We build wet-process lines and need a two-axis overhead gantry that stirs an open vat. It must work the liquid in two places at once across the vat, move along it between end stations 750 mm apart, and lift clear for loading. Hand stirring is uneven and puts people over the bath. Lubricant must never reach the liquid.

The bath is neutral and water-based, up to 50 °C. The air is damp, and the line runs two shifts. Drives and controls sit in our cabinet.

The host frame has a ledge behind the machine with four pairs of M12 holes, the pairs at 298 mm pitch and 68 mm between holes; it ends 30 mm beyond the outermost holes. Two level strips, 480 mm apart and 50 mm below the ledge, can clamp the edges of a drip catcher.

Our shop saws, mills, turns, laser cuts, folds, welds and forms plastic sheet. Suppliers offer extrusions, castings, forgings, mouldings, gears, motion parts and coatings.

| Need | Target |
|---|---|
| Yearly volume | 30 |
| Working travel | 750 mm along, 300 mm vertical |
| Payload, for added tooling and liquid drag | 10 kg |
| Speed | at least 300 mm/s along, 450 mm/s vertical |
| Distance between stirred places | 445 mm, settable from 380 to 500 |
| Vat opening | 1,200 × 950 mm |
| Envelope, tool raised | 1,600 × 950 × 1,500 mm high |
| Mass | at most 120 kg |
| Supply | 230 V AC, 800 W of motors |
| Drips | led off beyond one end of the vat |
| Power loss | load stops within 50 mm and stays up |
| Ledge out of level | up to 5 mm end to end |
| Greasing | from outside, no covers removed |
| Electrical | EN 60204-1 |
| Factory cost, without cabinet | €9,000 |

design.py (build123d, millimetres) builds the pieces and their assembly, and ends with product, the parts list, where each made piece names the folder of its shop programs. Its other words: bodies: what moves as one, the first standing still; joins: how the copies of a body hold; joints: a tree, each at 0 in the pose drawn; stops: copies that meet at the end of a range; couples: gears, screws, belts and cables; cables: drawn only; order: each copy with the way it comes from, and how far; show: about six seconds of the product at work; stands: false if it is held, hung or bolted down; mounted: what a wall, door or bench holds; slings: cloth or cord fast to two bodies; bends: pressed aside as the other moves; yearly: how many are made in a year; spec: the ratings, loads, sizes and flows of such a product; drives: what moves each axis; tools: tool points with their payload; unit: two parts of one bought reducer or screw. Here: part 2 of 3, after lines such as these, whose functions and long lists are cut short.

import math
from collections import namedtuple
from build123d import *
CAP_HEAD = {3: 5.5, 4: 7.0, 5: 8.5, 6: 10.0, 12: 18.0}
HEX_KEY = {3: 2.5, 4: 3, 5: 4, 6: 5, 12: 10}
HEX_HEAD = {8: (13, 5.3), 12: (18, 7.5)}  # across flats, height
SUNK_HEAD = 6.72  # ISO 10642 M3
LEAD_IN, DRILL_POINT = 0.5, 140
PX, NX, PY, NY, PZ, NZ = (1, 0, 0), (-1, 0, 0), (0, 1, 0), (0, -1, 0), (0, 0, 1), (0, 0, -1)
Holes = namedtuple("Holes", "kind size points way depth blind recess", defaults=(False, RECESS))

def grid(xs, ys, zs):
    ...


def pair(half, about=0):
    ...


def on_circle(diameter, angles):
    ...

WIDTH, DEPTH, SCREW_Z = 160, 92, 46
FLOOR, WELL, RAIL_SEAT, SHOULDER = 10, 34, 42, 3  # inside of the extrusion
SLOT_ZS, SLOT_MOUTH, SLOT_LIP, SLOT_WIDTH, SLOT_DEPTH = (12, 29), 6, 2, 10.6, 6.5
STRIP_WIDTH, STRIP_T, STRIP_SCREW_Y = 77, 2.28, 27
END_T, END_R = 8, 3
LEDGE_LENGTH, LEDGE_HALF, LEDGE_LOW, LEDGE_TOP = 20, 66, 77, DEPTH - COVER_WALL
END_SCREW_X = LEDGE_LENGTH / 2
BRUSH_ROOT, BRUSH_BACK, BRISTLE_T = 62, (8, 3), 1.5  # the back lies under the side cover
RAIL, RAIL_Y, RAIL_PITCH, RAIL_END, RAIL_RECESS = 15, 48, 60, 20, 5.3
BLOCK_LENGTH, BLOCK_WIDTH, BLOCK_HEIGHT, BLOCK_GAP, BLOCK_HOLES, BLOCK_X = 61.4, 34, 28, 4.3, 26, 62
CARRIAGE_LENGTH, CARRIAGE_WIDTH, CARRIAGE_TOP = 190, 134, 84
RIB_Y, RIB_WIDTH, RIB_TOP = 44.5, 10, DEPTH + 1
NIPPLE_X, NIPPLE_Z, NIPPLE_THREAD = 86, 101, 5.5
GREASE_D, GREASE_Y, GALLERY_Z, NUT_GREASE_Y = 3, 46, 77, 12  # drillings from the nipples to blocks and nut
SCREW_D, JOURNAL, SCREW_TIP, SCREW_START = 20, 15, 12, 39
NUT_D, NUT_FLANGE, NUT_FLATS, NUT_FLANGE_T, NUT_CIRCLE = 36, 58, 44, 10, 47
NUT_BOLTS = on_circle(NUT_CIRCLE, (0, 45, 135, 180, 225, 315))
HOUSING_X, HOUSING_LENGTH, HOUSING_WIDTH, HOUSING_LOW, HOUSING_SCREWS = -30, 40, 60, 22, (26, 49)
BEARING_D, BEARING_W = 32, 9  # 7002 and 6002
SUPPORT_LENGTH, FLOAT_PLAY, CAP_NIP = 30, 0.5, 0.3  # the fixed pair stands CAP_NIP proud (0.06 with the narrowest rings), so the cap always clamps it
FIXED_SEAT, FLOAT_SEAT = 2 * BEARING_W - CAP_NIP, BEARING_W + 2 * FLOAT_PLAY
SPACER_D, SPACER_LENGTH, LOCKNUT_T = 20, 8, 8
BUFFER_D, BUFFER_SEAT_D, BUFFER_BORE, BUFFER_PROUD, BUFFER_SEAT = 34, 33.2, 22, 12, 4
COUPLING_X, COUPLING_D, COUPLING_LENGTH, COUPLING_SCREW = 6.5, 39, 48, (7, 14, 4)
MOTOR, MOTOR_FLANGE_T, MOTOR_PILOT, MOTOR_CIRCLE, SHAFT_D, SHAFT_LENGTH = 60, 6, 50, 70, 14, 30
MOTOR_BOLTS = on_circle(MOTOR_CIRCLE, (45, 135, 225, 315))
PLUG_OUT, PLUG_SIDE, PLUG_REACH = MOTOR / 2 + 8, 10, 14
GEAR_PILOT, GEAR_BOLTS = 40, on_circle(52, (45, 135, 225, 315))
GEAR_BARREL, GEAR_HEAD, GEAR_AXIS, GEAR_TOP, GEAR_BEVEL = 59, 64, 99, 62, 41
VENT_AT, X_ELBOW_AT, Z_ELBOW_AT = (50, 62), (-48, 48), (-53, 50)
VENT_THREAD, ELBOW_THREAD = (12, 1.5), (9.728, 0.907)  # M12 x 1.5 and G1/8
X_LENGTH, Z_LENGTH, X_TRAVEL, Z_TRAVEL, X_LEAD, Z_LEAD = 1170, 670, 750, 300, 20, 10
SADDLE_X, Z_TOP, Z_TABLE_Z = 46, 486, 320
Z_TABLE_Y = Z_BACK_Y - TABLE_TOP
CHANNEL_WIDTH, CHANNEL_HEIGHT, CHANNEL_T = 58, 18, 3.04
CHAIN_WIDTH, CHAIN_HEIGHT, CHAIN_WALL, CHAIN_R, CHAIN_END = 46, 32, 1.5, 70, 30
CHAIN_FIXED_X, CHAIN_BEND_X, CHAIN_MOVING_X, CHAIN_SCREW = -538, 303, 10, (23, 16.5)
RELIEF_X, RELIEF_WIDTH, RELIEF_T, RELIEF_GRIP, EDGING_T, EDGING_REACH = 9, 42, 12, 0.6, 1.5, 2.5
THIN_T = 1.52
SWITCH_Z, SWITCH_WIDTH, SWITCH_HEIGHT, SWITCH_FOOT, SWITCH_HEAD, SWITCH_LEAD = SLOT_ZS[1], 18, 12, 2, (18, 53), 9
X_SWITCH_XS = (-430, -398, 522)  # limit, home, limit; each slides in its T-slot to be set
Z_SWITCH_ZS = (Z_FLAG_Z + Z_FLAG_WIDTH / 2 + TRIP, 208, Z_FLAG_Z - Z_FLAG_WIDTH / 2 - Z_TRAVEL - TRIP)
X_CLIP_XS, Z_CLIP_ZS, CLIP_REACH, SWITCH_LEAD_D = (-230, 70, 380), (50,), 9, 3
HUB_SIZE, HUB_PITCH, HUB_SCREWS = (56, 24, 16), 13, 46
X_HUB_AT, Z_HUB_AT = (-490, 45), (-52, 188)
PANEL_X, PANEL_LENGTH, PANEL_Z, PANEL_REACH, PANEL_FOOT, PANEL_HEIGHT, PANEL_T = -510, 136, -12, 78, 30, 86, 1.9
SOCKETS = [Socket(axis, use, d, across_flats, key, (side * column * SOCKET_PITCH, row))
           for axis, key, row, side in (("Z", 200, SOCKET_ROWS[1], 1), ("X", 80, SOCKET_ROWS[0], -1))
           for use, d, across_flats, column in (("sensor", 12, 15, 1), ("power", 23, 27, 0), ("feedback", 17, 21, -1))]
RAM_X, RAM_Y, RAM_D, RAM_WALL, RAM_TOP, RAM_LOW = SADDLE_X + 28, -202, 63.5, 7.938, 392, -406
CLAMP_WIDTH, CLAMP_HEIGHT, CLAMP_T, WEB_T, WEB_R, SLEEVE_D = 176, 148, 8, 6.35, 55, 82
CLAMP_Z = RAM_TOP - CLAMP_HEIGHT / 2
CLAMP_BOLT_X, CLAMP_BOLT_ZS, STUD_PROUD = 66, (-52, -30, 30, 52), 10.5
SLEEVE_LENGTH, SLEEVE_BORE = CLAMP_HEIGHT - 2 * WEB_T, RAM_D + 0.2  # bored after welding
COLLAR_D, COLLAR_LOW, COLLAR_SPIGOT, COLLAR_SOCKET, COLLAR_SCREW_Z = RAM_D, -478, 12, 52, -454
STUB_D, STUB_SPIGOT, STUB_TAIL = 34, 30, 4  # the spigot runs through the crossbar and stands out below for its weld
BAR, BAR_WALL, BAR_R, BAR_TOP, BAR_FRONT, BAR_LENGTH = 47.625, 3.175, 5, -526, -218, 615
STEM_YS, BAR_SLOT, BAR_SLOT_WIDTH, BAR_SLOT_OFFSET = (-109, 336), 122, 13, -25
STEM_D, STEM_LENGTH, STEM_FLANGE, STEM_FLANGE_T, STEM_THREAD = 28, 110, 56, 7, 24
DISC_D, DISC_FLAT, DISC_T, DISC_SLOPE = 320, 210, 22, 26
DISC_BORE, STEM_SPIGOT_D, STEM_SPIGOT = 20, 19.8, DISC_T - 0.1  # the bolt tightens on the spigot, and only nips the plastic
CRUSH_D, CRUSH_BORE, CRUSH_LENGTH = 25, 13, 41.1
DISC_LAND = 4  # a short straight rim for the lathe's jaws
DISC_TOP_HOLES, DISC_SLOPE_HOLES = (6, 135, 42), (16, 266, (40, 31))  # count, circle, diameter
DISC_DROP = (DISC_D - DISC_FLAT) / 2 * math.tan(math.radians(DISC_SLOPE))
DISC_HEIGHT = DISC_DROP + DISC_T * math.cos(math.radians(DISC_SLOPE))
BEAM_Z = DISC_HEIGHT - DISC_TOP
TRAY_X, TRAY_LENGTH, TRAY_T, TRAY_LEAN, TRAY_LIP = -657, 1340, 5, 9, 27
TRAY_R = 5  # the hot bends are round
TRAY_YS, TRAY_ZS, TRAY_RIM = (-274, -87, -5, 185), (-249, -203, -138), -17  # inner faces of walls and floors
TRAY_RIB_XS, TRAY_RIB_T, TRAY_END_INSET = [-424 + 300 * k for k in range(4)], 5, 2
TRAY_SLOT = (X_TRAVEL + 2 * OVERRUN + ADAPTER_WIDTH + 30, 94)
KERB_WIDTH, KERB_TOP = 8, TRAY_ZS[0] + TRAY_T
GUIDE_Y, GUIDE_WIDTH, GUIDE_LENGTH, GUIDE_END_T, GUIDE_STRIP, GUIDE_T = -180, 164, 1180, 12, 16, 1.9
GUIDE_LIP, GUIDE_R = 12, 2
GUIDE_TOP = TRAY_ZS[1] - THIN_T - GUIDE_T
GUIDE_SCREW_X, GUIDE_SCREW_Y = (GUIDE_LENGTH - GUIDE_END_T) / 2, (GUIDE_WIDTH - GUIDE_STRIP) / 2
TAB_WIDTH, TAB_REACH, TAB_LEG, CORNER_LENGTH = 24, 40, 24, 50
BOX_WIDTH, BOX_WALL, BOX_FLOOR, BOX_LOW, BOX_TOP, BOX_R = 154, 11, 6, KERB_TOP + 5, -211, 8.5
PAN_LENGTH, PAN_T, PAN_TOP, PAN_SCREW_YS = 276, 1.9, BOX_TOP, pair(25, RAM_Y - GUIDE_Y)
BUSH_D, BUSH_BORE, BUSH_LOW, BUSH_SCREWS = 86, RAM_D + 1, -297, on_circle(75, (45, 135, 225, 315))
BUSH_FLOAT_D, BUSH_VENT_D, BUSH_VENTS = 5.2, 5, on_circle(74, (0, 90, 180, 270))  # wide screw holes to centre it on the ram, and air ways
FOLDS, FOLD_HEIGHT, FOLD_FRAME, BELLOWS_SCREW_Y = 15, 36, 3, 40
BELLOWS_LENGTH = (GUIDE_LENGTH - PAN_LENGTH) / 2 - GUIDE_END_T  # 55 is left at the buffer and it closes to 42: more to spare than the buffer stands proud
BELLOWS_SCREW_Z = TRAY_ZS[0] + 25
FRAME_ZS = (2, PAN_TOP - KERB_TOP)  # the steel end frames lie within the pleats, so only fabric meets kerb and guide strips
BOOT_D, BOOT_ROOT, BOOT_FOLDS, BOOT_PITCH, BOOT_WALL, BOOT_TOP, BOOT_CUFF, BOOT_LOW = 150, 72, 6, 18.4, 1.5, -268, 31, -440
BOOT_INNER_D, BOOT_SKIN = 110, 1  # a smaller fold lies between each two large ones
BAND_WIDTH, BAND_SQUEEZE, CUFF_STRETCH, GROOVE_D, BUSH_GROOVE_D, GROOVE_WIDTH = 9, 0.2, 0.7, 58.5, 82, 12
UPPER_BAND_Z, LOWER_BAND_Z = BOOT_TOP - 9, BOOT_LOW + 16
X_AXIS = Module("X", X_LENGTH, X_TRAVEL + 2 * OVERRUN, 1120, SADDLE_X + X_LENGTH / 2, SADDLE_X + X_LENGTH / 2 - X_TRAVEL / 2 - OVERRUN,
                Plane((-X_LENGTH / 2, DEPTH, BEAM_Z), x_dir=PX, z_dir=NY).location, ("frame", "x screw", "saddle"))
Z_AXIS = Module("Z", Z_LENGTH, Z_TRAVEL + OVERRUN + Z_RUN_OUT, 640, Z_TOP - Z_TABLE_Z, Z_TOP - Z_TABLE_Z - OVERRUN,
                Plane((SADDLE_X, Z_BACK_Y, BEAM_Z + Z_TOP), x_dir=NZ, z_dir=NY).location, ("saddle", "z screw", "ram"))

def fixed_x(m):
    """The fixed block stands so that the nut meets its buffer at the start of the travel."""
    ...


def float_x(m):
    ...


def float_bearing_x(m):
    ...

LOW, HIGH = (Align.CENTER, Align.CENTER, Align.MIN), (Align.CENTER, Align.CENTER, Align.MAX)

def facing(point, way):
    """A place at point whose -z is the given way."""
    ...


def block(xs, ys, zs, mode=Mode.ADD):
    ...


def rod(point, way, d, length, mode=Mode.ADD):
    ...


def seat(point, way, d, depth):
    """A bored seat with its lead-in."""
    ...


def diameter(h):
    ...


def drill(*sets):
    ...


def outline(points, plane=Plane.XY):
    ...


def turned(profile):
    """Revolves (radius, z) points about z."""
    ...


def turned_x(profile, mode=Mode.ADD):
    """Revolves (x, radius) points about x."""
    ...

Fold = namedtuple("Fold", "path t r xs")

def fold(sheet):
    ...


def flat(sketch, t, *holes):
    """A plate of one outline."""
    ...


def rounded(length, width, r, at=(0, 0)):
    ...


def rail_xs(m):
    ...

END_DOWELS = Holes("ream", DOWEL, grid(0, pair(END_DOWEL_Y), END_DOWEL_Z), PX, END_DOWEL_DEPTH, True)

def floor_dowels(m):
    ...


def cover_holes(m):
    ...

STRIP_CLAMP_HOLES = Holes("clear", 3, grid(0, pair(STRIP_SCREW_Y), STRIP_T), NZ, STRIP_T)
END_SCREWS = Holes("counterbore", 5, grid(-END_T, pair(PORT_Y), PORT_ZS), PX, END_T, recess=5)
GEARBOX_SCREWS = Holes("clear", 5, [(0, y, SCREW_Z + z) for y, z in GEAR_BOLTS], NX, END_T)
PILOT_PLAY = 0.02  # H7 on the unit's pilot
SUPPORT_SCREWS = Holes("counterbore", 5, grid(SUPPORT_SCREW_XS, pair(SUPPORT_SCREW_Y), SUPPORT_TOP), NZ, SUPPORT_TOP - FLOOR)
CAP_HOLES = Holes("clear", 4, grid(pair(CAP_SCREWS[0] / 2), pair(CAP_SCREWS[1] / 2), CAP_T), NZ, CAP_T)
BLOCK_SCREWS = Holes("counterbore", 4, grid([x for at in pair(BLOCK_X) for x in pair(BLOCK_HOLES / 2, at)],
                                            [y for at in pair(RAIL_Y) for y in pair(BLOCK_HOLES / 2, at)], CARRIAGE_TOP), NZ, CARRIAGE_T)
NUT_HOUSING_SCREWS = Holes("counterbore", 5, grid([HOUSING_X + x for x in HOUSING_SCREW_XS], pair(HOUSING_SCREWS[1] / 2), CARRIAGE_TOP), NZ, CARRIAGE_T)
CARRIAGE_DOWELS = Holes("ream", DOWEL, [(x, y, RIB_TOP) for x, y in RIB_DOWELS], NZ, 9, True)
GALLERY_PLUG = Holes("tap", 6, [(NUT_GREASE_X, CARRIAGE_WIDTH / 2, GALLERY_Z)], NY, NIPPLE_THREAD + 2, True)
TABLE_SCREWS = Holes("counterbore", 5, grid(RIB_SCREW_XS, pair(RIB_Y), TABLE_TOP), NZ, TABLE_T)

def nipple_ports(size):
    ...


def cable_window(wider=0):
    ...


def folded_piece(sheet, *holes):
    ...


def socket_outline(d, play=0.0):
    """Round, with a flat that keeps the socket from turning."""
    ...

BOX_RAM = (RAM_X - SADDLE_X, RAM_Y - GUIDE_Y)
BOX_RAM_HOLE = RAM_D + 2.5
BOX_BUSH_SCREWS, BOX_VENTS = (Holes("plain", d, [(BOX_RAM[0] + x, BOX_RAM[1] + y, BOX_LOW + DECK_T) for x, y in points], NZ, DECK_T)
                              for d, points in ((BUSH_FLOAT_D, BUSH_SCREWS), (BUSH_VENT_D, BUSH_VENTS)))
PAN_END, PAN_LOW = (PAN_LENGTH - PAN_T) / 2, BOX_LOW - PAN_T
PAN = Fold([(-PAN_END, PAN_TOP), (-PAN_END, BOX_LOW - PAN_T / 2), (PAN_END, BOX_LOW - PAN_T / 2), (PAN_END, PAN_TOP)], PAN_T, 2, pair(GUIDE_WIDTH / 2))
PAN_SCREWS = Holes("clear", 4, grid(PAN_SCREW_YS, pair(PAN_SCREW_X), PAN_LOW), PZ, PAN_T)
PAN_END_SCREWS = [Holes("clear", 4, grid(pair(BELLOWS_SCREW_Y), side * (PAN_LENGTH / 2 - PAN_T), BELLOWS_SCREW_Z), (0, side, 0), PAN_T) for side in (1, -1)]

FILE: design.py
PAN_HOLES = [PAN_SCREWS, *PAN_END_SCREWS, Holes("plain", BOX_RAM_HOLE, [(BOX_RAM[1], -BOX_RAM[0], BOX_LOW)], NZ, PAN_T),
             *(Holes("plain", h.size, [(y, -x, BOX_LOW) for x, y, _ in h.points], NZ, PAN_T) for h in (BOX_BUSH_SCREWS, BOX_VENTS))]


def make_slide_pan():
    """Roofs the tray's slot between the two flat bellows, sheds drips outside the kerb, and drags the bellows' end frames."""
    return folded_piece(PAN, *PAN_HOLES)


BUSH_LENGTH = round(PAN_LOW - BUSH_LOW)
BUSH_GROOVE = pair(GROOVE_WIDTH / 2, UPPER_BAND_Z - PAN_LOW)
BUSH_HOLES = [Holes("tap", 4, [(x, y, 0) for x, y in BUSH_SCREWS], NZ, 14, True), Holes("plain", BUSH_VENT_D, [(x, y, 0) for x, y in BUSH_VENTS], NZ, BUSH_LENGTH)]


def cuff_groove(d, zs):
    revolve(outline([(d / 2, zs[0]), (d, zs[0]), (d, zs[1]), (d / 2, zs[1])], Plane.XZ), Axis.Z, mode=Mode.SUBTRACT)


def make_ram_bush():
    """Runs clear of the ram until a side load bends that, and comes off over the collar. It carries the round bellows, which breathes through it."""
    with BuildPart() as bush:
        turned([(BUSH_BORE / 2, 0), (BUSH_D / 2, 0), (BUSH_D / 2, -BUSH_LENGTH), (BUSH_BORE / 2, -BUSH_LENGTH)])
        chamfer(bush.edges().group_by(Axis.Z)[0], 1)
        cuff_groove(BUSH_GROOVE_D, BUSH_GROOVE)
        drill(*BUSH_HOLES)
    return bush.part


# ---------------------------------------------------------------- tray and bellows guide
def tray_path():
    (front, first, second, rear), (low, middle, high), h = TRAY_YS, TRAY_ZS, TRAY_T / 2
    return [(front - TRAY_LIP, TRAY_RIM - h), (front - h, TRAY_RIM - h), (front - h, low - h), (first + h, low - h), (first + h, middle - h),
            (second + h, middle - h), (second + h, high - h), (rear + h, high - h), (rear + h, TRAY_RIM - h), (rear + TRAY_LIP, TRAY_RIM - h)]


TRAY = Fold(tray_path(), TRAY_T, TRAY_R, (TRAY_X, TRAY_X + TRAY_LENGTH))
REAR_TAB_Y, FRONT_TAB_Z = GUIDE_Y + GUIDE_SCREW_Y + TAB_REACH, TRAY_ZS[1] + TAB_LEG - 8
TRAY_HOLES = [Holes("clear", 4, grid(pair(GUIDE_SCREW_X, SADDLE_X), REAR_TAB_Y, TRAY_ZS[1]), NZ, TRAY_T),
              Holes("clear", 4, grid(SADDLE_X + GUIDE_SCREW_X, TRAY_YS[0], FRONT_TAB_Z), NY, TRAY_T)]


def tray_end_x(z):
    return TRAY.xs[1] - (TRAY_RIM - z) * math.tan(math.radians(TRAY_LEAN))


def tray_slot():
    with BuildSketch() as slot:
        with Locations((SADDLE_X, RAM_Y)):
            SlotOverall(*TRAY_SLOT)
    return slot.sketch


def make_tray():
    with BuildPart() as tray:
        fold(TRAY)
        # The right end leans: each floor ends square, as the laser cuts it, and the walls slant between their bends.
        beyond, h, bend = TRAY.xs[1] + 1, TRAY_T / 2, TRAY_R + TRAY_T / 2
        for (y0, z0), (y1, z1) in zip(TRAY.path, TRAY.path[1:]):
            if z0 == z1:
                block((tray_end_x(z0), beyond), (y0 - h * (y0 == TRAY.path[0][0]) + h, y1 + h * (y1 == TRAY.path[-1][0]) - h), pair(bend, z0), Mode.SUBTRACT)
                continue
            low, high = sorted((z0, z1))
            edge = [(tray_end_x(low), low - h), (tray_end_x(low), low + bend), (tray_end_x(high), high - bend), (tray_end_x(high), high + h)]
            extrude(outline([*edge, (beyond, high + h), (beyond, low - h)], Plane.XZ.offset(-y0)), h, both=True, mode=Mode.SUBTRACT)
        extrude(Pos(Z=TRAY_ZS[0]) * tray_slot(), -TRAY_T, mode=Mode.SUBTRACT)
        drill(*TRAY_HOLES)
    return tray.part


def make_tray_end():
    """Stands inside the leaning end; a bead of adhesive seals it to the walls and the three floors."""
    cos, sin = math.cos(math.radians(TRAY_LEAN)), math.sin(math.radians(TRAY_LEAN))
    low, middle, high = ((z - TRAY_RIM) / cos + TRAY_T * sin / cos + 0.05 for z in TRAY_ZS)
    front, first, second, rear = TRAY_YS
    with BuildSketch() as sketch:
        Polygon((front, 0), (front, low), (first, low), (first, middle), (second, middle), (second, high), (rear, high), (rear, 0), align=None)
        for corner in ((front, low), (first, low), (second, middle), (rear, high)):
            fillet(sketch.vertices().sort_by_distance((*corner, 0))[0], TRAY_R + 0.5)
        for step in ((first, middle), (second, high)):
            fillet(sketch.vertices().sort_by_distance((*step, 0))[0], TRAY_R + TRAY_T - 0.5)
    return flat(sketch.sketch, TRAY_T)


def make_tray_kerb():
    """Bonded all round the slot, so that what the tray catches runs off at its open left end, beyond the vat. The flat bellows slide on it."""
    with BuildSketch() as sketch:
        add(rounded(GUIDE_LENGTH - 2 * GUIDE_END_T - 4, TRAY_SLOT[1] + 2 * KERB_WIDTH, KERB_WIDTH, (SADDLE_X, RAM_Y)))
        add(tray_slot(), mode=Mode.SUBTRACT)
    return flat(sketch.sketch, TRAY_T)


def make_tray_rib():
    length, height, relief = TRAY_YS[3] - TRAY_YS[2] - 10, TRAY_ZS[2] - TRAY_ZS[1] - 7, TRAY_R + 1
    return flat(outline([(0, -relief), (0, -height), (4, -height), (length, -3), (length, 0), (relief, 0)]), TRAY_RIB_T)


GUIDE_END_SCREWS = Holes("counterbore", 4, grid(GUIDE_END_T / 2, pair(BELLOWS_SCREW_Y), BELLOWS_SCREW_Z), NX, GUIDE_END_T, recess=5)
GUIDE_END_HOLES = [GUIDE_END_SCREWS, Holes("tap", 4, grid(0, pair(GUIDE_SCREW_Y), GUIDE_TOP), NZ, 11, True)]


def make_guide_end():
    with BuildPart() as end:
        block(pair(GUIDE_END_T / 2), pair(GUIDE_WIDTH / 2), (TRAY_ZS[0], GUIDE_TOP))
        drill(*GUIDE_END_HOLES)
    return end.part


GUIDE_LIP_Y = GUIDE_STRIP / 2 + GUIDE_R + GUIDE_T / 2
GUIDE = Fold([(-GUIDE_STRIP / 2, GUIDE_T / 2), (GUIDE_LIP_Y, GUIDE_T / 2), (GUIDE_LIP_Y, GUIDE_T - GUIDE_LIP)], GUIDE_T, GUIDE_R, pair(GUIDE_LENGTH / 2))
GUIDE_SCREWS = Holes("clear", 4, grid(pair(GUIDE_SCREW_X), 0, GUIDE_T), NZ, GUIDE_T)


def make_guide_strip():
    """An angle: it keeps the folds from rising or swerving when they are pushed together."""
    return folded_piece(GUIDE, GUIDE_SCREWS)


def make_corner_plate():
    """Stiffens the end of a guide strip under its screw."""
    return flat(rounded(CORNER_LENGTH, GUIDE_STRIP, 2, ((GUIDE_END_T - CORNER_LENGTH) / 2, 0)), THIN_T, Holes("clear", 4, [(0, 0, THIN_T)], NZ, THIN_T))


def make_rear_tab():
    return flat(rounded(TAB_WIDTH, TAB_REACH + GUIDE_STRIP, 2, (0, TAB_REACH / 2)), THIN_T, Holes("clear", 4, grid(0, (0, TAB_REACH), THIN_T), NZ, THIN_T))


FRONT_TAB_Y = TRAY_YS[0] - (GUIDE_Y - GUIDE_SCREW_Y)
FRONT_TAB = Fold([(FRONT_TAB_Y + THIN_T / 2, TAB_LEG), (FRONT_TAB_Y + THIN_T / 2, THIN_T / 2), (GUIDE_STRIP / 2, THIN_T / 2)], THIN_T, 1.6, pair(TAB_WIDTH / 2))
FRONT_TAB_HOLES = [Holes("clear", 4, grid(0, 0, THIN_T), NZ, THIN_T), Holes("clear", 4, grid(0, FRONT_TAB_Y + THIN_T, FRONT_TAB_Z - TRAY_ZS[1]), NY, THIN_T)]


def make_front_tab():
    return folded_piece(FRONT_TAB, *FRONT_TAB_HOLES)


# ---------------------------------------------------------------- ram and tool
CLAMP_BOLTS = Holes("clear", 8, grid(pair(CLAMP_BOLT_X), CLAMP_BOLT_ZS, CLAMP_T), NZ, CLAMP_T)


def make_clamp_plate():
    return flat(rounded(CLAMP_WIDTH, CLAMP_HEIGHT, 1.5), CLAMP_T, CLAMP_BOLTS)


def make_clamp_web():
    """Round about the ram, straight to the plate on the right and slanting to it on the left."""
    back = Z_TABLE_Y - CLAMP_T - RAM_Y
    left = SADDLE_X - CLAMP_WIDTH / 2 + 4 - RAM_X
    with BuildSketch() as sketch:
        with BuildLine():
            nose = CenterArc((0, 0), WEB_R, 0, -145)
            Polyline(nose @ 1, (left, back - 4), (left, back), (WEB_R, back), nose @ 0)
        make_face()
        Circle(RAM_D / 2 + 0.75, mode=Mode.SUBTRACT)
    return flat(sketch.sketch, WEB_T)


# Both cross bolts are tapped into the inner piece and run on through the far wall, so they take the tool's torque in double shear.
SLEEVE_SCREW = Holes("fitted", 8, [(0, -SLEEVE_D / 2, 0)], PY, SLEEVE_D, recess=1.1)


def make_clamp_sleeve():
    with BuildPart() as sleeve:
        Cylinder(SLEEVE_D / 2, SLEEVE_LENGTH)
        Hole(SLEEVE_BORE / 2)
        chamfer(sleeve.edges().filter_by(GeomType.CIRCLE).group_by(SortBy.RADIUS)[0], LEAD_IN)
        drill(SLEEVE_SCREW)
    return sleeve.part


RAM_SCREW = Holes("tap", 8, [(0, -RAM_D / 2, CLAMP_Z - RAM_LOW)], PY, RAM_WALL + 1)
RAM_HOLES = [RAM_SCREW, Holes("plain", diameter(SLEEVE_SCREW), [(0, RAM_D / 2, CLAMP_Z - RAM_LOW)], NY, RAM_WALL + 1)]


def make_ram():
    with BuildPart() as ram:
        Cylinder(RAM_D / 2, RAM_TOP - RAM_LOW, align=LOW)
        Hole(RAM_D / 2 - RAM_WALL)
        chamfer(ram.edges().filter_by(GeomType.CIRCLE).group_by(SortBy.RADIUS)[-1], LEAD_IN)
        drill(*RAM_HOLES)
    return ram.part


COLLAR_LENGTH, COLLAR_SPIGOT_D, COLLAR_BORE = RAM_LOW - COLLAR_LOW, RAM_D - 2 * RAM_WALL - 0.35, STUB_D + 0.1
COLLAR_GROOVE = pair(GROOVE_WIDTH / 2, LOWER_BAND_Z - COLLAR_LOW)
COLLAR_SCREW = Holes("fitted", 12, [(0, -COLLAR_D / 2, COLLAR_SCREW_Z - COLLAR_LOW)], PY, COLLAR_D, recess=3.5)


def make_collar():
    """Plugs the ram's lower end, and takes the tool's stub."""
    with BuildPart() as collar:
        Cylinder(COLLAR_D / 2, COLLAR_LENGTH, align=LOW)
        Cylinder(COLLAR_SPIGOT_D / 2, COLLAR_LENGTH + COLLAR_SPIGOT, align=LOW)
        chamfer(collar.edges().group_by(Axis.Z)[0] + collar.edges().group_by(Axis.Z)[-1], 1)
        cuff_groove(GROOVE_D, COLLAR_GROOVE)
        seat((0, 0, 0), PZ, COLLAR_BORE, COLLAR_SOCKET)
        drill(COLLAR_SCREW)
    return collar.part


STUB_LENGTH = COLLAR_LOW + COLLAR_SOCKET - BAR_TOP
STUB_SHANK = Holes("plain", diameter(COLLAR_SCREW), [(0, -STUB_D / 2, COLLAR_SCREW_Z - BAR_TOP)], PY, 16)  # for the screw's plain shank
STUB_SCREW = Holes("tap", 12, [(0, STUB_D / 2, COLLAR_SCREW_Z - BAR_TOP)], NY, STUB_D - STUB_SHANK.depth)


def make_stub():
    with BuildPart() as stub:
        Cylinder(STUB_D / 2, STUB_LENGTH, align=LOW)
        chamfer(stub.edges().group_by(Axis.Z)[-1], 1)
        rod((0, 0, 0), NZ, STUB_SPIGOT - 0.2, BAR + STUB_TAIL)
        drill(STUB_SHANK, STUB_SCREW)
    return stub.part


def bar_slots():
    with BuildSketch() as slots:
        with Locations(*((0, y + BAR_SLOT_OFFSET) for y in STEM_YS)):
            SlotOverall(BAR_SLOT, BAR_SLOT_WIDTH, rotation=90)
    return slots.sketch


def make_crossbar():
    with BuildPart() as bar:
        with BuildSketch(Plane.XZ.offset(-BAR_FRONT)):
            RectangleRounded(BAR, BAR, BAR_R)
            RectangleRounded(BAR - 2 * BAR_WALL, BAR - 2 * BAR_WALL, BAR_R - BAR_WALL, mode=Mode.SUBTRACT)
        extrude(amount=-BAR_LENGTH)
        extrude(bar_slots(), BAR, both=True, mode=Mode.SUBTRACT)
        rod((0, 0, -BAR / 2), PZ, STUB_SPIGOT, BAR, Mode.SUBTRACT)
    return bar.part


def make_crush_sleeve():
    """Stands in the crossbar round a stem's stud, so that the nut does not squash the slotted walls."""
    return ring(CRUSH_D, CRUSH_BORE, CRUSH_LENGTH)


def make_stem():
    with BuildPart() as stem:
        Cylinder(STEM_FLANGE / 2, STEM_FLANGE_T, align=LOW)
        Cylinder(STEM_D / 2, STEM_LENGTH, align=LOW)
        rod((0, 0, 0), NZ, STEM_SPIGOT_D, STEM_SPIGOT)
        drill(Holes("tap", 12, [(0, 0, -STEM_SPIGOT)], PZ, STEM_THREAD, True), Holes("tap", 12, [(0, 0, STEM_LENGTH)], NZ, STEM_THREAD, True))
    return stem.part


def disc_profile():
    """From the middle outward over the top, and back underneath."""
    slope = math.radians(DISC_SLOPE)
    return [(DISC_BORE / 2, 0), (DISC_FLAT / 2, 0), (DISC_D / 2, -DISC_DROP), (DISC_D / 2, -DISC_DROP - DISC_LAND),
            (DISC_D / 2 - DISC_T * math.sin(slope) + 2, -DISC_HEIGHT), (DISC_D / 2 - DISC_T * math.sin(slope), -DISC_HEIGHT),
            (DISC_FLAT / 2 - DISC_T * math.tan(slope / 2), -DISC_T), (DISC_BORE / 2, -DISC_T)]


def disc_holes():
    count, circle, d = DISC_TOP_HOLES
    holes = [Holes("plain", d, [(x, y, 0) for x, y in on_circle(circle, range(0, 360, 360 // count))], NZ, DISC_T)]
    count, circle, sizes = DISC_SLOPE_HOLES
    mouth = Vector(circle / 2, 0, -(circle - DISC_FLAT) / 2 * math.tan(math.radians(DISC_SLOPE)))
    way = Vector(NZ).rotate(Axis.Y, DISC_SLOPE)
    for k in range(count):
        at, along = (v.rotate(Axis.Z, 360 * k / count) for v in (mouth, way))
        holes.append(Holes("plain", sizes[k % 2], [tuple(at)], tuple(along), DISC_T + 3))
    return holes


def make_disc():
    with BuildPart() as disc:
        turned(disc_profile())
        drill(*disc_holes())
    return disc.part


# ---------------------------------------------------------------- bought units
def hexagon(across_flats, z, height, mode=Mode.ADD):
    with BuildSketch(Plane.XY.offset(z)) as sketch:
        RegularPolygon(across_flats / 2, 6, major_radius=False)
    extrude(sketch.sketch, height, mode=mode)


def ring(outer, bore, length):
    with BuildPart() as part:
        Cylinder(outer / 2, length, align=LOW)
        Hole(bore / 2)
    return part.part


def cap_screw(d, length):
    with BuildPart() as screw:
        turned([(0, -length), (d / 2, -length), (d / 2, 0), (CAP_HEAD[d] / 2, 0), (CAP_HEAD[d] / 2, d), (0, d)])
        hexagon(HEX_KEY[d], 0.45 * d, d, Mode.SUBTRACT)
    return screw.part


def button_screw(d, length):
    with BuildPart() as screw:
        turned([(0, -length), (d / 2, -length), (d / 2, 0), (0.95 * d, 0), (0.95 * d, 0.1 * d), (0.72 * d, 0.38 * d), (0.4 * d, 0.55 * d), (0, 0.55 * d)])
        hexagon(HEX_KEY[d] - 0.5, 0.2 * d, d, Mode.SUBTRACT)
    return screw.part


def sunk_screw(d, length):
    with BuildPart() as screw:
        turned([(0, -length), (d / 2, -length), (d / 2, (d - SUNK_HEAD) / 2), (SUNK_HEAD / 2, 0), (0, 0)])
        hexagon(HEX_KEY[d] - 0.5, -1.1, d, Mode.SUBTRACT)
    return screw.part


def hex_bolt(d, length):
    with BuildPart() as bolt:
        hexagon(HEX_HEAD[d][0], 0, HEX_HEAD[d][1])
        rod((0, 0, 0), NZ, d, length)
    return bolt.part


def nut(d, across_flats, height):
    with BuildPart() as part:
        hexagon(across_flats, 0, height)
        Hole(d / 2)
    return part.part


def make_lock_nut():
    with BuildPart() as part:
        hexagon(7, 0, 3.2)
        Cylinder(3.3, 5, align=LOW)  # nylon insert
        Hole(2)
    return part.part


def make_dome_nut():
    with BuildPart() as dome:
        hexagon(18, 0, 9.6)
        rod((0, 0, 0), PZ, 17.1, 15.45)
        with Locations((0, 0, 15.45)):
            Sphere(8.55)
        rod((0, 0, 0), PZ, 12, 14.4, Mode.SUBTRACT)
    return dome.part


def pin(d, length, way=PZ):
    with BuildPart() as part:
        rod((0, 0, 0), way, d, length)
    return part.part


def rail_section(play=0.0):
    half = [(RAIL / 2, 0), (RAIL / 2, 5), (RAIL / 2 - 2, 7), (RAIL / 2 - 2, 9.5), (RAIL / 2, 11.5), (RAIL / 2, RAIL + play)]
    return outline([(y + play, z) for y, z in half] + [(-y - play, z) for y, z in half[::-1]], Plane.YZ)


def rail_holes(m):
    return Holes("counterbore", 4, grid(rail_xs(m), 0, RAIL), NZ, RAIL, recess=RAIL_RECESS)


def rail(m):
    with BuildPart() as part:
        extrude(Pos((m.length - m.rail) / 2) * rail_section(), m.rail)
        drill(rail_holes(m))
    return part.part


BLOCK_THREADS = Holes("tap", 4, grid(pair(BLOCK_HOLES / 2), pair(BLOCK_HOLES / 2), BLOCK_HEIGHT), NZ, 5)


def make_guide_block():
    with BuildPart() as part:
        block(pair(19.7), pair(BLOCK_WIDTH / 2), (BLOCK_GAP, BLOCK_HEIGHT))
        block(pair(BLOCK_LENGTH / 2), pair(BLOCK_WIDTH / 2 - 0.5), (BLOCK_GAP, BLOCK_HEIGHT - 1))  # ball returns and wipers
        port = (NIPPLE_X - BLOCK_X, 0, BLOCK_HEIGHT)  # the sealed top port in one end cap
        rod(port, NZ, 11, 2)
        rod(port, NZ, 8, 0.8, Mode.SUBTRACT)
        rod(port, NZ, 2, BLOCK_HEIGHT, Mode.SUBTRACT)
        extrude(rail_section(0.04), BLOCK_LENGTH, both=True, mode=Mode.SUBTRACT)
        drill(BLOCK_THREADS)
    return part.part


def locknut_x(m):
    return fixed_x(m) - CAP_NIP - SPACER_LENGTH - LOCKNUT_T


def ball_screw(m):
    clip = float_bearing_x(m) + BEARING_W
    steps = [(SCREW_START, SCREW_TIP), (locknut_x(m) - 2, JOURNAL), (fixed_x(m) + FIXED_SEAT, SCREW_D), (float_bearing_x(m), JOURNAL),
             (clip, 14.3), (clip + 1.1, JOURNAL), (clip + 4, 0)]
    with BuildPart() as screw:
        turned_x([(x, d / 2) for (x, after), (_, before) in zip(steps, [(0, 0), *steps]) for d in (before, after)])
    return screw.part


NUT_SCREWS = Holes("clear", 6, [(HOUSING_LENGTH + NUT_FLANGE_T, y, z) for y, z in NUT_BOLTS], NX, NUT_FLANGE_T)


def make_ball_nut():
    with BuildPart() as part:
        rod((HOUSING_LENGTH, 0, 0), PX, NUT_FLANGE, NUT_FLANGE_T)
        block((0, 2 * HOUSING_LENGTH), pair(NUT_FLANGE), pair(NUT_FLATS / 2), Mode.INTERSECT)
        rod((0, 0, 0), PX, NUT_D, HOUSING_LENGTH)
        rod((0, 0, 0), PX, SCREW_D + 0.1, 2 * HOUSING_LENGTH, Mode.SUBTRACT)
        near, far = pair(2, HOUSING_LENGTH / 2)  # grease groove and hole
        turned_x([(near, NUT_D / 2 - 1), (far, NUT_D / 2 - 1), (far, NUT_D), (near, NUT_D)], Mode.SUBTRACT)
        rod((HOUSING_LENGTH / 2, 0, 0), PZ, GREASE_D, NUT_D, Mode.SUBTRACT)
        drill(NUT_SCREWS)
    return part.part


def make_angular_inner():
    """The inner ring with its row of balls."""
    with BuildPart() as part:
        turned([(JOURNAL / 2, 0), (10.2, 0), (10.2, 2.5), (14, 2.5), (14, 6.5), (10.2, 6.5), (10.2, BEARING_W), (JOURNAL / 2, BEARING_W)])
    return part.part


def make_angular_outer():
    with BuildPart() as part:
        turned([(13, 0), (BEARING_D / 2, 0), (BEARING_D / 2, BEARING_W), (13, BEARING_W), (13, 6.53), (14.03, 6.53), (14.03, 2.47), (13, 2.47)])
    return part.part


def make_locknut():
    with BuildPart() as part:
        Cylinder(13, LOCKNUT_T, align=LOW)
        Box(22, 22, LOCKNUT_T, align=LOW, mode=Mode.INTERSECT)
        Hole(JOURNAL / 2)
    return part.part


def make_circlip():
    with BuildPart() as clip:
        Cylinder(9.5, 1, align=LOW)
        Hole(14.3 / 2)
        block((0, 10), pair(1), (0, 1), Mode.SUBTRACT)
    return clip.part


COUPLING_SCREW_XS = (COUPLING_SCREW[0], COUPLING_LENGTH - COUPLING_SCREW[0])
COUPLING_SCREWS = Holes("counterbore", 4, grid(COUPLING_SCREW_XS, COUPLING_SCREW[1], COUPLING_D / 2), NZ, COUPLING_D / 2, recess=COUPLING_D / 2 - COUPLING_SCREW[2])
COUPLING_THREADS = Holes("tap", 4, grid(COUPLING_SCREW_XS, COUPLING_SCREW[1], -0.75), NZ, 12)


def make_coupling():
    """Two slit clamp hubs, and a spacer between two disc packs, which takes up parallel offset."""
    r, end, hub, pack = COUPLING_D / 2, COUPLING_LENGTH, 15, 3
    half = [(0, r), (hub, r), (hub, r - 2), (hub + pack, r - 2), (hub + pack, r)]
    with BuildPart() as part:
        turned_x([(0, SHAFT_D / 2), *half, *((end - x, y) for x, y in half[::-1]), (end, SCREW_TIP / 2), (end - hub, SCREW_TIP / 2),
                  (end - hub, SHAFT_D / 2 + 1), (hub, SHAFT_D / 2 + 1), (hub, SHAFT_D / 2)])
        for xs in ((0, hub), (end - hub, end)):
            block(xs, (0, r), pair(0.75), Mode.SUBTRACT)
        drill(COUPLING_SCREWS, COUPLING_THREADS)
    return part.part


MOTOR_SCREWS = Holes("clear", 5, [(x, y, -MOTOR_FLANGE_T) for x, y in MOTOR_BOLTS], PZ, MOTOR_FLANGE_T)
# Power plug and encoder plug on the motor's back: the middle of each, and the way its cable leaves.
X_PLUGS = ([(PLUG_SIDE, PLUG_OUT, -55), (-PLUG_SIDE, PLUG_OUT, -88)], PZ)
Z_PLUGS = ([(0, PLUG_OUT, -40), (0, PLUG_OUT, -96)], Vector(1, 1, 0).normalized())


def rotor_profile(length, play=0.0):
    return [(0, SHAFT_LENGTH), (SHAFT_D / 2 + play, SHAFT_LENGTH), (SHAFT_D / 2 + play, -18 + play), (15 + play, -18 + play), (15 + play, -62 - play),
            (SHAFT_D / 2 + play, -62 - play), (SHAFT_D / 2 + play, 12 - length - play), (0, 12 - length - play)]


def servo(length, plugs):
    with BuildPart() as motor:
        with BuildSketch() as body:
            Rectangle(MOTOR, MOTOR)
            with GridLocations(MOTOR, MOTOR, 2, 2):
                RectangleRounded(21, 21, 5, mode=Mode.SUBTRACT)
            fillet([v for v in body.vertices() if max(abs(v.X), abs(v.Y)) > MOTOR / 2 - 0.01], 3)
        extrude(amount=-length)
        extrude(rounded(MOTOR, MOTOR, 4), -MOTOR_FLANGE_T)
        Cylinder(MOTOR_PILOT / 2, 3, align=LOW)
        for x, y, z in plugs[0]:
            block(pair(7, x), (MOTOR / 2, y + 6), pair(7, z))
            rod((x, y, z), plugs[1], 11, PLUG_REACH)
        revolve(outline(rotor_profile(length, 0.04), Plane.XZ), Axis.Z, mode=Mode.SUBTRACT)
        drill(MOTOR_SCREWS)
    return motor.part


def servo_rotor(length, keyed=False):
    with BuildPart() as rotor:
        turned(rotor_profile(length))
        if keyed:
            block((0, SHAFT_D / 2 + 2), pair(2.5), (8, SHAFT_LENGTH - 2))
    return rotor.part


GEARBOX_THREADS = [Holes("tap", 5, [(0, y, z) for y, z in GEAR_BOLTS], NX, 10),
                   Holes("tap", 5, [(x - GEAR_AXIS, GEAR_TOP, z) for x, z in MOTOR_BOLTS], NY, 12)]
BEVEL_NEAR, BEVEL_FAR, GEAR_HUB = 11, 19, 24


def make_gearbox():
    r, back = MOTOR / 2, -GEAR_AXIS - GEAR_HEAD / 2
    with BuildPart() as case:
        rod((0, 0, 0), NX, MOTOR, GEAR_BARREL)
        rod((0, 0, 0), PX, GEAR_PILOT, 3)
        extrude(outline([(-GEAR_BARREL, -r - 1), (-GEAR_BARREL, r + 1), (back, r + 1), (back, GEAR_BEVEL - r), (back + GEAR_BEVEL + 1, -r - 1)]),
                GEAR_HEAD / 2, both=True)
        extrude(Plane((-GEAR_AXIS, r + 1, 0), x_dir=PX, z_dir=PY) * rounded(GEAR_HEAD, GEAR_HEAD, 4), GEAR_TOP - r - 1)
        rod((-GEAR_AXIS + BEVEL_FAR, 0, 0), PX, SHAFT_D + 0.08, GEAR_AXIS, Mode.SUBTRACT)
        rod((-GEAR_AXIS, BEVEL_FAR, 0), PY, GEAR_HUB + 0.08, GEAR_TOP, Mode.SUBTRACT)
        for way in (Vector(PX), Vector(PY)):
            rod(Vector(-GEAR_AXIS, 0, 0) + way * (BEVEL_NEAR - 0.05), way, 2 * BEVEL_FAR + 1, BEVEL_FAR - BEVEL_NEAR + 0.1, Mode.SUBTRACT)
        rod((-GEAR_AXIS, GEAR_TOP, 0), NY, MOTOR_PILOT + PILOT_PLAY, 4, Mode.SUBTRACT)
        drill(*GEARBOX_THREADS)
    return case.part


def bevel_shaft(d, length):
    turned([(0, BEVEL_NEAR), (BEVEL_NEAR - 0.5, BEVEL_NEAR), (BEVEL_FAR - 0.5, BEVEL_FAR), (d / 2, BEVEL_FAR), (d / 2, length), (0, length)])


def make_gearbox_output():
    with BuildPart() as shaft:
        bevel_shaft(SHAFT_D, GEAR_AXIS + SHAFT_LENGTH)
    return shaft.part


def make_gearbox_input():
    with BuildPart() as hub:
        bevel_shaft(GEAR_HUB, GEAR_TOP - 6)
        rod((0, 0, GEAR_TOP), NZ, SHAFT_D, SHAFT_LENGTH + 1, Mode.SUBTRACT)
        block((0, SHAFT_D / 2 + 2.2), pair(2.5), (GEAR_TOP - SHAFT_LENGTH, GEAR_TOP), Mode.SUBTRACT)
    return hub.part


def make_grease_nipple():
    with BuildPart() as nipple:
        hexagon(7, 0, 3)
        rod((0, 0, 0), NZ, 6, NIPPLE_THREAD)
        with Locations((0, 0, 3)):
            CounterSinkHole(0.8, 2.5)
    return nipple.part


def make_gallery_plug():
    with BuildPart() as plug:
        rod((0, 0, 0), NZ, 6, NIPPLE_THREAD)
        hexagon(3, 0, -3, Mode.SUBTRACT)
    return plug.part


def slot_brush(m):
    """Closes the slot between face strip and side cover; the carriage's rib sweeps the bristles aside as it passes."""
    xs, (width, t) = (LEDGE_LENGTH + 0.5, m.length - LEDGE_LENGTH - 0.5), BRUSH_BACK
    with BuildPart() as brush:
        block(xs, (BRUSH_ROOT, BRUSH_ROOT + width), pair(t / 2))
        block(xs, (STRIP_WIDTH / 2, BRUSH_ROOT), pair(BRISTLE_T / 2))
        block(pair(CARRIAGE_LENGTH / 2 + 1, m.carriage), (0, RIB_Y + RIB_WIDTH / 2), pair(t), Mode.SUBTRACT)
    return brush.part


def make_vent():
    with BuildPart() as vent:
        turned([(0, -7), (VENT_THREAD[0] / 2, -7), (VENT_THREAD[0] / 2, 0), (15, 0), (15, 3), (13, 5), (0, 5)])
        with Locations((0, 0, 5)), PolarLocations(8, 6):
            Hole(1.5, 2)
    return vent.part


def make_elbow():
    with BuildPart() as elbow:
        hexagon(15, 0, 7)
        rod((0, 0, -6), PZ, ELBOW_THREAD[0], 6)
        with BuildLine():
            FilletPolyline((0, 0, 7), (0, 0, 17), (18, 0, 17), radius=9)
        with BuildSketch(Plane.XY.offset(7)):
            Circle(7)
        sweep()
        rod((13, 0, 17), PX, 18, 14)
        rod((27, 0, 17), NX, 8, 12, Mode.SUBTRACT)
    return elbow.part


SWITCH_SCREW = Holes("clear", 4, [(0, 0, SWITCH_FOOT)], NZ, SWITCH_FOOT + 2)

def make_switch():
    """The head reaches over the side cover; a tongue under the foot lies in the T-slot."""
    with BuildPart() as switch:
        block(pair(SWITCH_WIDTH / 2), SWITCH_HEAD, (0, SWITCH_HEIGHT))
        chamfer(switch.edges().group_by(Axis.Z)[-1], 1)
        block(pair(SWITCH_WIDTH / 2), (-7, SWITCH_HEAD[0]), (0, SWITCH_FOOT))
        block(pair(SWITCH_WIDTH / 2), pair(SLOT_MOUTH / 2 - 0.1), (-1.5, 0))
        drill(SWITCH_SCREW)
    return switch.part


def make_lead_clip():
    with BuildPart() as clip:
        block(pair(5), (-5, CLIP_REACH), (0, SWITCH_FOOT))
        block(pair(5), pair(4, CLIP_REACH), (0, SWITCH_LEAD + 4))
        rod((-5, CLIP_REACH, SWITCH_LEAD), PX, SWITCH_LEAD_D + 0.2, 10, Mode.SUBTRACT)
        block(pair(5), pair(1.1, CLIP_REACH), (SWITCH_LEAD, SWITCH_LEAD + 4), Mode.SUBTRACT)  # the lead snaps in here
        drill(SWITCH_SCREW)
    return clip.part


def make_edging():
    """A rubber U-strip round the channel's cable window."""
    with BuildPart() as strip:
        extrude(cable_window(), CHANNEL_T)
        for z in (-EDGING_T, CHANNEL_T):
            extrude(Pos(Z=z) * cable_window(EDGING_REACH), EDGING_T)
        extrude(cable_window(-EDGING_T), 2 * CHANNEL_T, both=True, mode=Mode.SUBTRACT)
    return strip.part


SLOT_NUT_T = 3.8


def make_slot_nut():
    with BuildPart() as part:
        block(pair(7), pair(SLOT_WIDTH / 2 - 0.3), (-SLOT_LIP - SLOT_NUT_T, -SLOT_LIP))
        Hole(2)
    return part.part


HUB_HOLES = Holes("clear", 3, grid(pair(HUB_SCREWS / 2), 0, HUB_SIZE[2]), NZ, HUB_SIZE[2])
HUB_PORTS = grid((-HUB_PITCH, 0, HUB_PITCH), HUB_SIZE[1] / 2 + 12, HUB_SIZE[2] / 2)
HUB_TRUNK = (-HUB_SIZE[0] / 2 - 14, 0, HUB_SIZE[2] / 2)


def make_distributor():
    """Three M8 ports with the switches' plugs in them, and an M12 plug for the trunk."""
    with BuildPart() as hub:
        extrude(rounded(*HUB_SIZE[:2], 2), HUB_SIZE[2])
        for port in HUB_PORTS:
            rod(port, NY, 9, 13)
        rod(HUB_TRUNK, PX, 13, 15)
        drill(HUB_HOLES)
    return hub.part


SOCKET_HEIGHT, SOCKET_THREAD, SOCKET_NUT_T = 22, 14, 3


def panel_socket(s):
    """A coded circular connector; the robot's cable enters its back shell, and the cabinet's plugs in from the rear."""
    r = s.d / 2
    with BuildPart() as socket:
        turned([(0, SOCKET_HEIGHT), (r - 2, SOCKET_HEIGHT), (r + 1, 14), (r + 1, 3), (r + 2.5, 3), (r + 2.5, 0), (0, 0)])
        extrude(socket_outline(s.d), -SOCKET_THREAD)
        rod((0, 0, -SOCKET_THREAD), PZ, s.d - 4, 8, Mode.SUBTRACT)
        for x, y in on_circle(s.d - 4, (0, s.key)):
            rod((x, y, -SOCKET_THREAD), PZ, 2, 8)
    return socket.part


def chain_band(inset, plane):
    """The chain's side view, from the middle of its fixed end."""
    h, bend, end = CHAIN_HEIGHT / 2 - inset, CHAIN_BEND_X - CHAIN_FIXED_X, CHAIN_MOVING_X - CHAIN_FIXED_X
    with BuildSketch(plane) as band:
        with BuildLine():
            Polyline((bend, h), (0, h), (0, -h), (bend, -h))
            ThreePointArc((bend, -h), (bend + CHAIN_R + h, CHAIN_R), (bend, 2 * CHAIN_R + h))
            Polyline((bend, 2 * CHAIN_R + h), (end, 2 * CHAIN_R + h), (end, 2 * CHAIN_R - h), (bend, 2 * CHAIN_R - h))
            ThreePointArc((bend, 2 * CHAIN_R - h), (bend + CHAIN_R - h, CHAIN_R), (bend, h))
        make_face()
    return band.sketch


CHAIN_ENDS = [(0, 0), (CHAIN_MOVING_X - CHAIN_FIXED_X, 2 * CHAIN_R)]
CHAIN_SCREWS = [Holes("clear", 4, grid(x + CHAIN_SCREW[0], pair(CHAIN_SCREW[1]), z - CHAIN_HEIGHT / 2 + CHAIN_WALL), NZ, CHAIN_WALL) for x, z in CHAIN_ENDS]


def make_chain():
    """An enclosed energy chain, with open end links."""
    with BuildPart() as chain:
        extrude(chain_band(0, Plane.XZ), CHAIN_WIDTH / 2, both=True)
        extrude(chain_band(CHAIN_WALL, Plane.XZ), CHAIN_WIDTH / 2 - CHAIN_WALL, both=True, mode=Mode.SUBTRACT)
        for x, z in CHAIN_ENDS:
            block((x, x + CHAIN_END), pair(CHAIN_WIDTH), (z + 6, z + CHAIN_HEIGHT), Mode.SUBTRACT)
            block((x, x + RELIEF_X + RELIEF_T / 2 + 1), pair(CHAIN_WIDTH / 2 - CHAIN_WALL), (z - CHAIN_HEIGHT, z), Mode.SUBTRACT)
        drill(*CHAIN_SCREWS)
    return chain.part


BELLOWS_THREADS = Holes("tap", 4, grid(BELLOWS_LENGTH / 2, pair(BELLOWS_SCREW_Y), BELLOWS_SCREW_Z - KERB_TOP), NX, FOLD_FRAME)


def make_bellows_frame():
    with BuildPart() as frame:
        block((BELLOWS_LENGTH / 2 - FOLD_FRAME, BELLOWS_LENGTH / 2), pair(GUIDE_WIDTH / 2), FRAME_ZS)
        drill(BELLOWS_THREADS)
    return frame.part


def make_flat_bellows():
    """Pleats between two tapped steel end frames: this one stands still, and the other travels with the slide pan."""
    span, crease = BELLOWS_LENGTH - 2 * FOLD_FRAME, 3
    pleats = [(span * (k / FOLDS / 2 - 0.5), 0.5 + (FOLD_HEIGHT - crease) * (k % 2)) for k in range(2 * FOLDS + 1)]
    with BuildPart() as bellows:
        extrude(outline(pleats + [(x, z + crease) for x, z in pleats[::-1]], Plane.XZ), GUIDE_WIDTH / 2, both=True)
        add(make_bellows_frame())
    return bellows.part


def make_round_bellows():
    """Both cuffs are stretched on, and their clips draw them into grooves. The folds hold 660 of wall, and are 440 long at the lower buffer."""
    first, low = -BOOT_CUFF, BOOT_LOW - BOOT_TOP
    last = first - BOOT_PITCH * BOOT_FOLDS
    outside, inside = [], []
    for k in range(4 * BOOT_FOLDS - 3):
        r, z = (BOOT_D, BOOT_ROOT, BOOT_INNER_D, BOOT_ROOT)[k % 4] / 2, first - BOOT_PITCH * (k + 2) / 4
        blunt = [z + BOOT_SKIN, z - BOOT_SKIN]
        outside += [(r, at) for at in ([z] if k % 2 else blunt)]
        inside += [(r - BOOT_SKIN, at) for at in (blunt if k % 2 else [z])]

    def wall(folds, out, width, inset):
        def dip(d, groove, z):
            below, above = pair(width / 2, z - BOOT_TOP)
            return [(d, above), (groove, above), (groove, below), (d, below)]

        upper = [(BUSH_D, 0), *dip(BUSH_D, BUSH_GROOVE_D, UPPER_BAND_Z), (BUSH_D, first - inset)]
        lower = [(COLLAR_D, last + inset), *dip(COLLAR_D, GROOVE_D, LOWER_BAND_Z), (COLLAR_D, low)]
        return [*((d / 2 + out, z) for d, z in upper), *folds, *((d / 2 + out, z) for d, z in lower)]

    with BuildPart() as boot:
        turned(wall(outside, BOOT_WALL, BAND_WIDTH, 0) + wall(inside, -CUFF_STRETCH, GROOVE_WIDTH, BOOT_SKIN)[::-1])
    return boot.part


def band(d):
    with BuildPart() as part:
        Cylinder(d / 2 - BAND_SQUEEZE + 0.7, BAND_WIDTH)
        block((d / 2, d / 2 + 7), pair(7), pair(BAND_WIDTH / 2))  # worm housing
        Hole(d / 2 - BAND_SQUEEZE)
    return part.part


# ---------------------------------------------------------------- where each copy stands, in the order of assembly
BEAM = Pos(Z=BEAM_Z)
ALONG_X = Plane((0, 0, 0), x_dir=PY, z_dir=PX).location  # lays a piece's z along x
PLACES, JOINS, SWEPT, NAMED = {}, [], [], {}
BODIES = {"frame": [], "x rotor": [], "x screw": [], "saddle": [], "z screw": [], "ram": []}


def fit(piece, body, *places):
    """Books copies of a piece, and gives their names."""
    known = PLACES.setdefault(piece, [])
    names = [f"{piece}-{len(known) + k + 1}" for k in range(len(places))]
    known += places
    BODIES[body] += names
    return names


def put(names, way=None, travel=60):
    return {"put": names, "from": list(way), "travel": travel} if way else {"put": names}


def aside(group, steps, way, travel):
    return [{"group": group, "steps": steps}, put(["@" + group], way, travel)]


def join(kind, names, others):
    JOINS.extend([a, b, kind] for a in names for b in others)


def turn(place, way):
    return Vector([round(v, 6) for v in (place * Pos(*way)).position - place.position])


def screws(piece, body, places, holes, travel=None):
    """A screw in each hole of the set, on each of the places."""
    places = places if isinstance(places, list) else [places]
    sunk = holes.recess if holes.kind in ("counterbore", "fitted") else 0
    names = fit(piece, body, *(at * facing(p, holes.way) * Pos(Z=-sunk) for at in places for p in holes.points))
    return put(names, -turn(places[0], holes.way), travel or int(piece.rpartition("x")[2]) + sunk + 5)


def dowels_in(piece, body, place, holes, host):
    """A dowel pressed to the floor of each hole of the set."""
    names = fit(piece, body, *(place * facing(p, holes.way) * Pos(Z=-holes.depth) for p in holes.points))
    join("press", names, host)
    return put(names, -turn(place, holes.way), 20)


def screw_steps(m):
    """The ball screw with its nut, bearings, blocks and coupling, built on the bench."""
    fixed, shaft, moving = m.bodies
    ahead, back, up = (turn(m.place, way) for way in (PX, NX, PZ))
    near, far, housing = (m.place * Pos(x) for x in (fixed_x(m), float_x(m), m.carriage + HOUSING_X))
    on_axis = lambda x: m.place * Pos(x, 0, SCREW_Z)
    upright = lambda x: on_axis(x) * ALONG_X
    screw, ball_nut = fit(f"{m.name} ball screw", shaft, on_axis(0)), fit(f"{m.name} ball nut", moving, on_axis(m.carriage + HOUSING_X))
    fixed_block, floating_block = fit("Fixed block", fixed, near), fit("Floating block", fixed, far)
    buffers = fit("Buffer", fixed, upright(fixed_x(m) + SUPPORT_LENGTH - BUFFER_SEAT), upright(float_x(m) - BUFFER_PROUD))
    seats = [upright(fixed_x(m) - CAP_NIP + BEARING_W * k) for k in (1, 0)]
    inner, outer = fit("Angular inner ring", shaft, *seats), fit("Angular outer ring", fixed, *seats)
    floating = fit("Floating inner ring", shaft, upright(float_bearing_x(m))) + fit("Floating outer ring", fixed, upright(float_bearing_x(m)))
    cap, far_cap = upright(fixed_x(m) - CAP_NIP) * Rot(Y=180), upright(float_x(m) + SUPPORT_LENGTH)
    clip, coupling = fit("Circlip", shaft, upright(float_bearing_x(m) + BEARING_W + 0.05)), fit("Coupling", shaft, on_axis(COUPLING_X))
    join("press", buffers[:1], fixed_block)
    join("press", outer, fixed_block)  # a light push into an H7 seat; the cap's screws then clamp both rings fast
    join("press", buffers[1:], floating_block)
    join("press", inner + floating[:1], screw)  # k5 journals
    join("snap", clip, screw)
    join("clamp", coupling, screw)
    NAMED[m.name] = dict(screw=screw[0], nut=ball_nut[0], buffers=buffers, coupling=coupling)
    fixed_end = [put(fixed_block), put(buffers[:1], ahead), put([inner[0], outer[0]], back), put([inner[1], outer[1]], back),
                 put(fit("Bearing cap", fixed, cap), back), screws("Cap screw M4x12", fixed, cap, CAP_HOLES)]
    bench = [put(screw + ball_nut), put(fit("Nut housing", moving, housing), back, m.carriage),
             screws("Cap screw M6x20", moving, on_axis(m.carriage + HOUSING_X), NUT_SCREWS),
             *aside(f"{m.name} fixed end", fixed_end, back, fixed_x(m) + SUPPORT_LENGTH),
             put(fit("Bearing spacer", shaft, upright(locknut_x(m) + LOCKNUT_T)), back, fixed_x(m)),
             put(fit("Locknut", shaft, upright(locknut_x(m))), back, fixed_x(m)), put(coupling, back),
             screws("Cap screw M4x12", shaft, on_axis(COUPLING_X), COUPLING_SCREWS._replace(points=COUPLING_SCREWS.points[1:])),
             *aside(f"{m.name} floating end", [put(floating_block), put(buffers[1:], back)], ahead, 60), put(floating, ahead), put(clip, ahead, 20),
             put(fit("Bearing cap", fixed, far_cap), ahead), screws("Cap screw M4x12", fixed, far_cap, CAP_HOLES)]
    return [*aside(f"{m.name} screw", bench, up, 120),
            screws("Cap screw M5x60", fixed, [near, far], SUPPORT_SCREWS)]


GEARBOX_AT = X_AXIS.place * Pos(-END_T, 0, SCREW_Z)
X_MOTOR_AT = GEARBOX_AT * Plane((-GEAR_AXIS, GEAR_TOP, 0), x_dir=NX, z_dir=NY).location
Z_MOTOR_AT = Z_AXIS.place * Plane((-END_T, 0, SCREW_Z), x_dir=NY, z_dir=PX).location


def x_drive_steps():
    at, middle = X_AXIS.place, GEARBOX_AT * Pos(-GEAR_AXIS)
    output = fit("Gearbox output", "x screw", middle * ALONG_X)
    gearbox = fit("Gearbox", "frame", GEARBOX_AT) + output + fit("Gearbox input", "x rotor", middle * Plane((0, 0, 0), x_dir=NX, z_dir=PY).location)
    join("clamp", NAMED["X"]["coupling"], output)
    plate = [put(fit("X drive plate", "frame", at)), put(gearbox, NX), screws("Cap screw M5x16", "frame", at, GEARBOX_SCREWS)]
    return [*aside("X drive", plate, NX, 60), screws("Cap screw M5x16", "frame", at, END_SCREWS),
            put(fit("X motor", "frame", X_MOTOR_AT) + fit("X motor rotor", "x rotor", X_MOTOR_AT), PZ),
            screws("Cap screw M5x16", "frame", X_MOTOR_AT, MOTOR_SCREWS, 120)]


def z_drive_steps():
    at, rotor = Z_AXIS.place, fit("Z motor rotor", "z screw", Z_MOTOR_AT)
    join("clamp", NAMED["Z"]["coupling"], rotor)
    return [put(fit("Z drive plate", "saddle", at), PZ), screws("Cap screw M5x16", "saddle", at, END_SCREWS),
            put(fit("Z motor", "saddle", Z_MOTOR_AT) + rotor, PZ), screws("Cap screw M5x14", "saddle", Z_MOTOR_AT, MOTOR_SCREWS, 150),
            put(fit("Air elbow", "saddle", at * Plane((-END_T, *Z_ELBOW_AT), x_dir=PZ, z_dir=NX).location), PZ)]


X_SWITCHES, X_CLIPS = ([X_AXIS.place * Plane((x + X_LENGTH / 2, WIDTH / 2, SWITCH_Z), x_dir=NX, z_dir=PY).location for x in xs] for xs in (X_SWITCH_XS, X_CLIP_XS))
Z_SWITCHES, Z_CLIPS = ([Z_AXIS.place * Plane((Z_TOP - z, -WIDTH / 2, SWITCH_Z), x_dir=PX, z_dir=NY).location for z in zs] for zs in (Z_SWITCH_ZS, Z_CLIP_ZS))


def module_steps(m, drive_steps, switches, clips, covers, table_size):
    """The second rail is set to the first with a dial; the nut housing finds its place on the screw before its own screws are tightened."""
    fixed, shaft, moving = m.bodies
    ahead, up = turn(m.place, PX), turn(m.place, PZ)
    carriage, middle, idle = m.place * Pos(m.carriage), m.place * Pos(m.length / 2), m.place * Pos(m.length) * Rot(Z=180)
    rails, sides = [m.place * Pos(0, y, RAIL_SEAT) for y in pair(RAIL_Y)], [middle, middle * Rot(Z=180)]
    clamps = [m.place * Pos(x, 0, LEDGE_TOP + STRIP_T) for x in (END_SCREW_X, m.length - END_SCREW_X)]
    base, saddle, closing = fit(f"{m.name} base", fixed, m.place), fit("Carriage", moving, carriage), []
    rib_dowels, rib_screws = dowels_in("Dowel", moving, carriage, CARRIAGE_DOWELS, saddle), screws("Cap screw M5x20", moving, carriage, TABLE_SCREWS)
    in_ribs = list(zip(rib_dowels["put"] + rib_screws["put"], CARRIAGE_DOWELS.points + TABLE_SCREWS.points))
    for k, (name, at) in enumerate(zip(covers, sides)):
        cover, brush = fit(name, fixed, at), fit(f"{m.name} slot brush", fixed, m.place * Pos(Z=LEDGE_TOP - BRUSH_BACK[1] / 2) * Rot(X=180 * k))
        join("glue", brush, cover)  # its self-adhesive back is aluminium, and grows with the cover
        SWEPT.extend(brush + [copy] for copy in saddle + [inside for inside, (_, y, _) in in_ribs if (y < 0) == k])
        closing += aside(f"{m.name} cover {k + 1}", [put(cover), put(brush, -up)], up, 60)
    return [put(base), *(dowels_in("Short dowel", fixed, m.place, h, base) for h in (floor_dowels(m), END_DOWELS)),
            put(fit("Slot nut", fixed, *switches, *clips), ahead, m.length),
            put(fit(f"{m.name} rail", fixed, *rails), up), screws("Cap screw M4x16", fixed, rails, rail_holes(m), 40),
            put(fit("Guide block", moving, *(at * Pos(m.carriage + x) * Rot(Z=180 * (x < 0)) for at in rails for x in pair(BLOCK_X))), ahead, m.length),
            *screw_steps(m), *aside(f"{m.name} carriage", [put(saddle), screws("Gallery plug", moving, carriage, GALLERY_PLUG, 15)], up, 60),
            screws("Cap screw M4x12", moving, carriage, BLOCK_SCREWS),
            screws("Cap screw M5x16", moving, carriage, NUT_HOUSING_SCREWS), rib_dowels,
            put(fit(f"{m.name} idle plate", fixed, idle), ahead), screws("Cap screw M5x16", fixed, idle, END_SCREWS), *drive_steps(),
            screws("Cap screw M4x12", shaft, m.place * Pos(COUPLING_X, 0, SCREW_Z), COUPLING_SCREWS._replace(points=COUPLING_SCREWS.points[:1]), 60),
            put(fit(f"{m.name} face strip", fixed, middle * Pos(Z=LEDGE_TOP)), up), put(fit("Strip clamp", fixed, *clamps), up),
            screws("Button screw M3x12", fixed, clamps, STRIP_CLAMP_HOLES),
            *closing, screws("Button screw M4x10", fixed, sides, cover_holes(m)),
            put(fit(f"{m.name} table", moving, carriage), up), rib_screws,
            *(screws("Grease nipple", moving, carriage, h, 15) for h in nipple_ports(table_size)),
            put(fit("Switch", fixed, *switches) + fit("Lead clip", fixed, *clips), turn(switches[0], PZ)),
            screws("Button screw M4x8", fixed, switches + clips, SWITCH_SCREW)]


X_HUB = BEAM * Plane((X_HUB_AT[0], DEPTH, X_HUB_AT[1]), x_dir=NX, z_dir=PY).location
PANEL_AT = BEAM * Plane((PANEL_X, DEPTH, PANEL_Z), x_dir=NX, z_dir=PY).location
SOCKETS_AT = [PANEL_AT * Pos(*s.at, PANEL_REACH - PANEL_T) * Rot(Y=180) for s in SOCKETS]
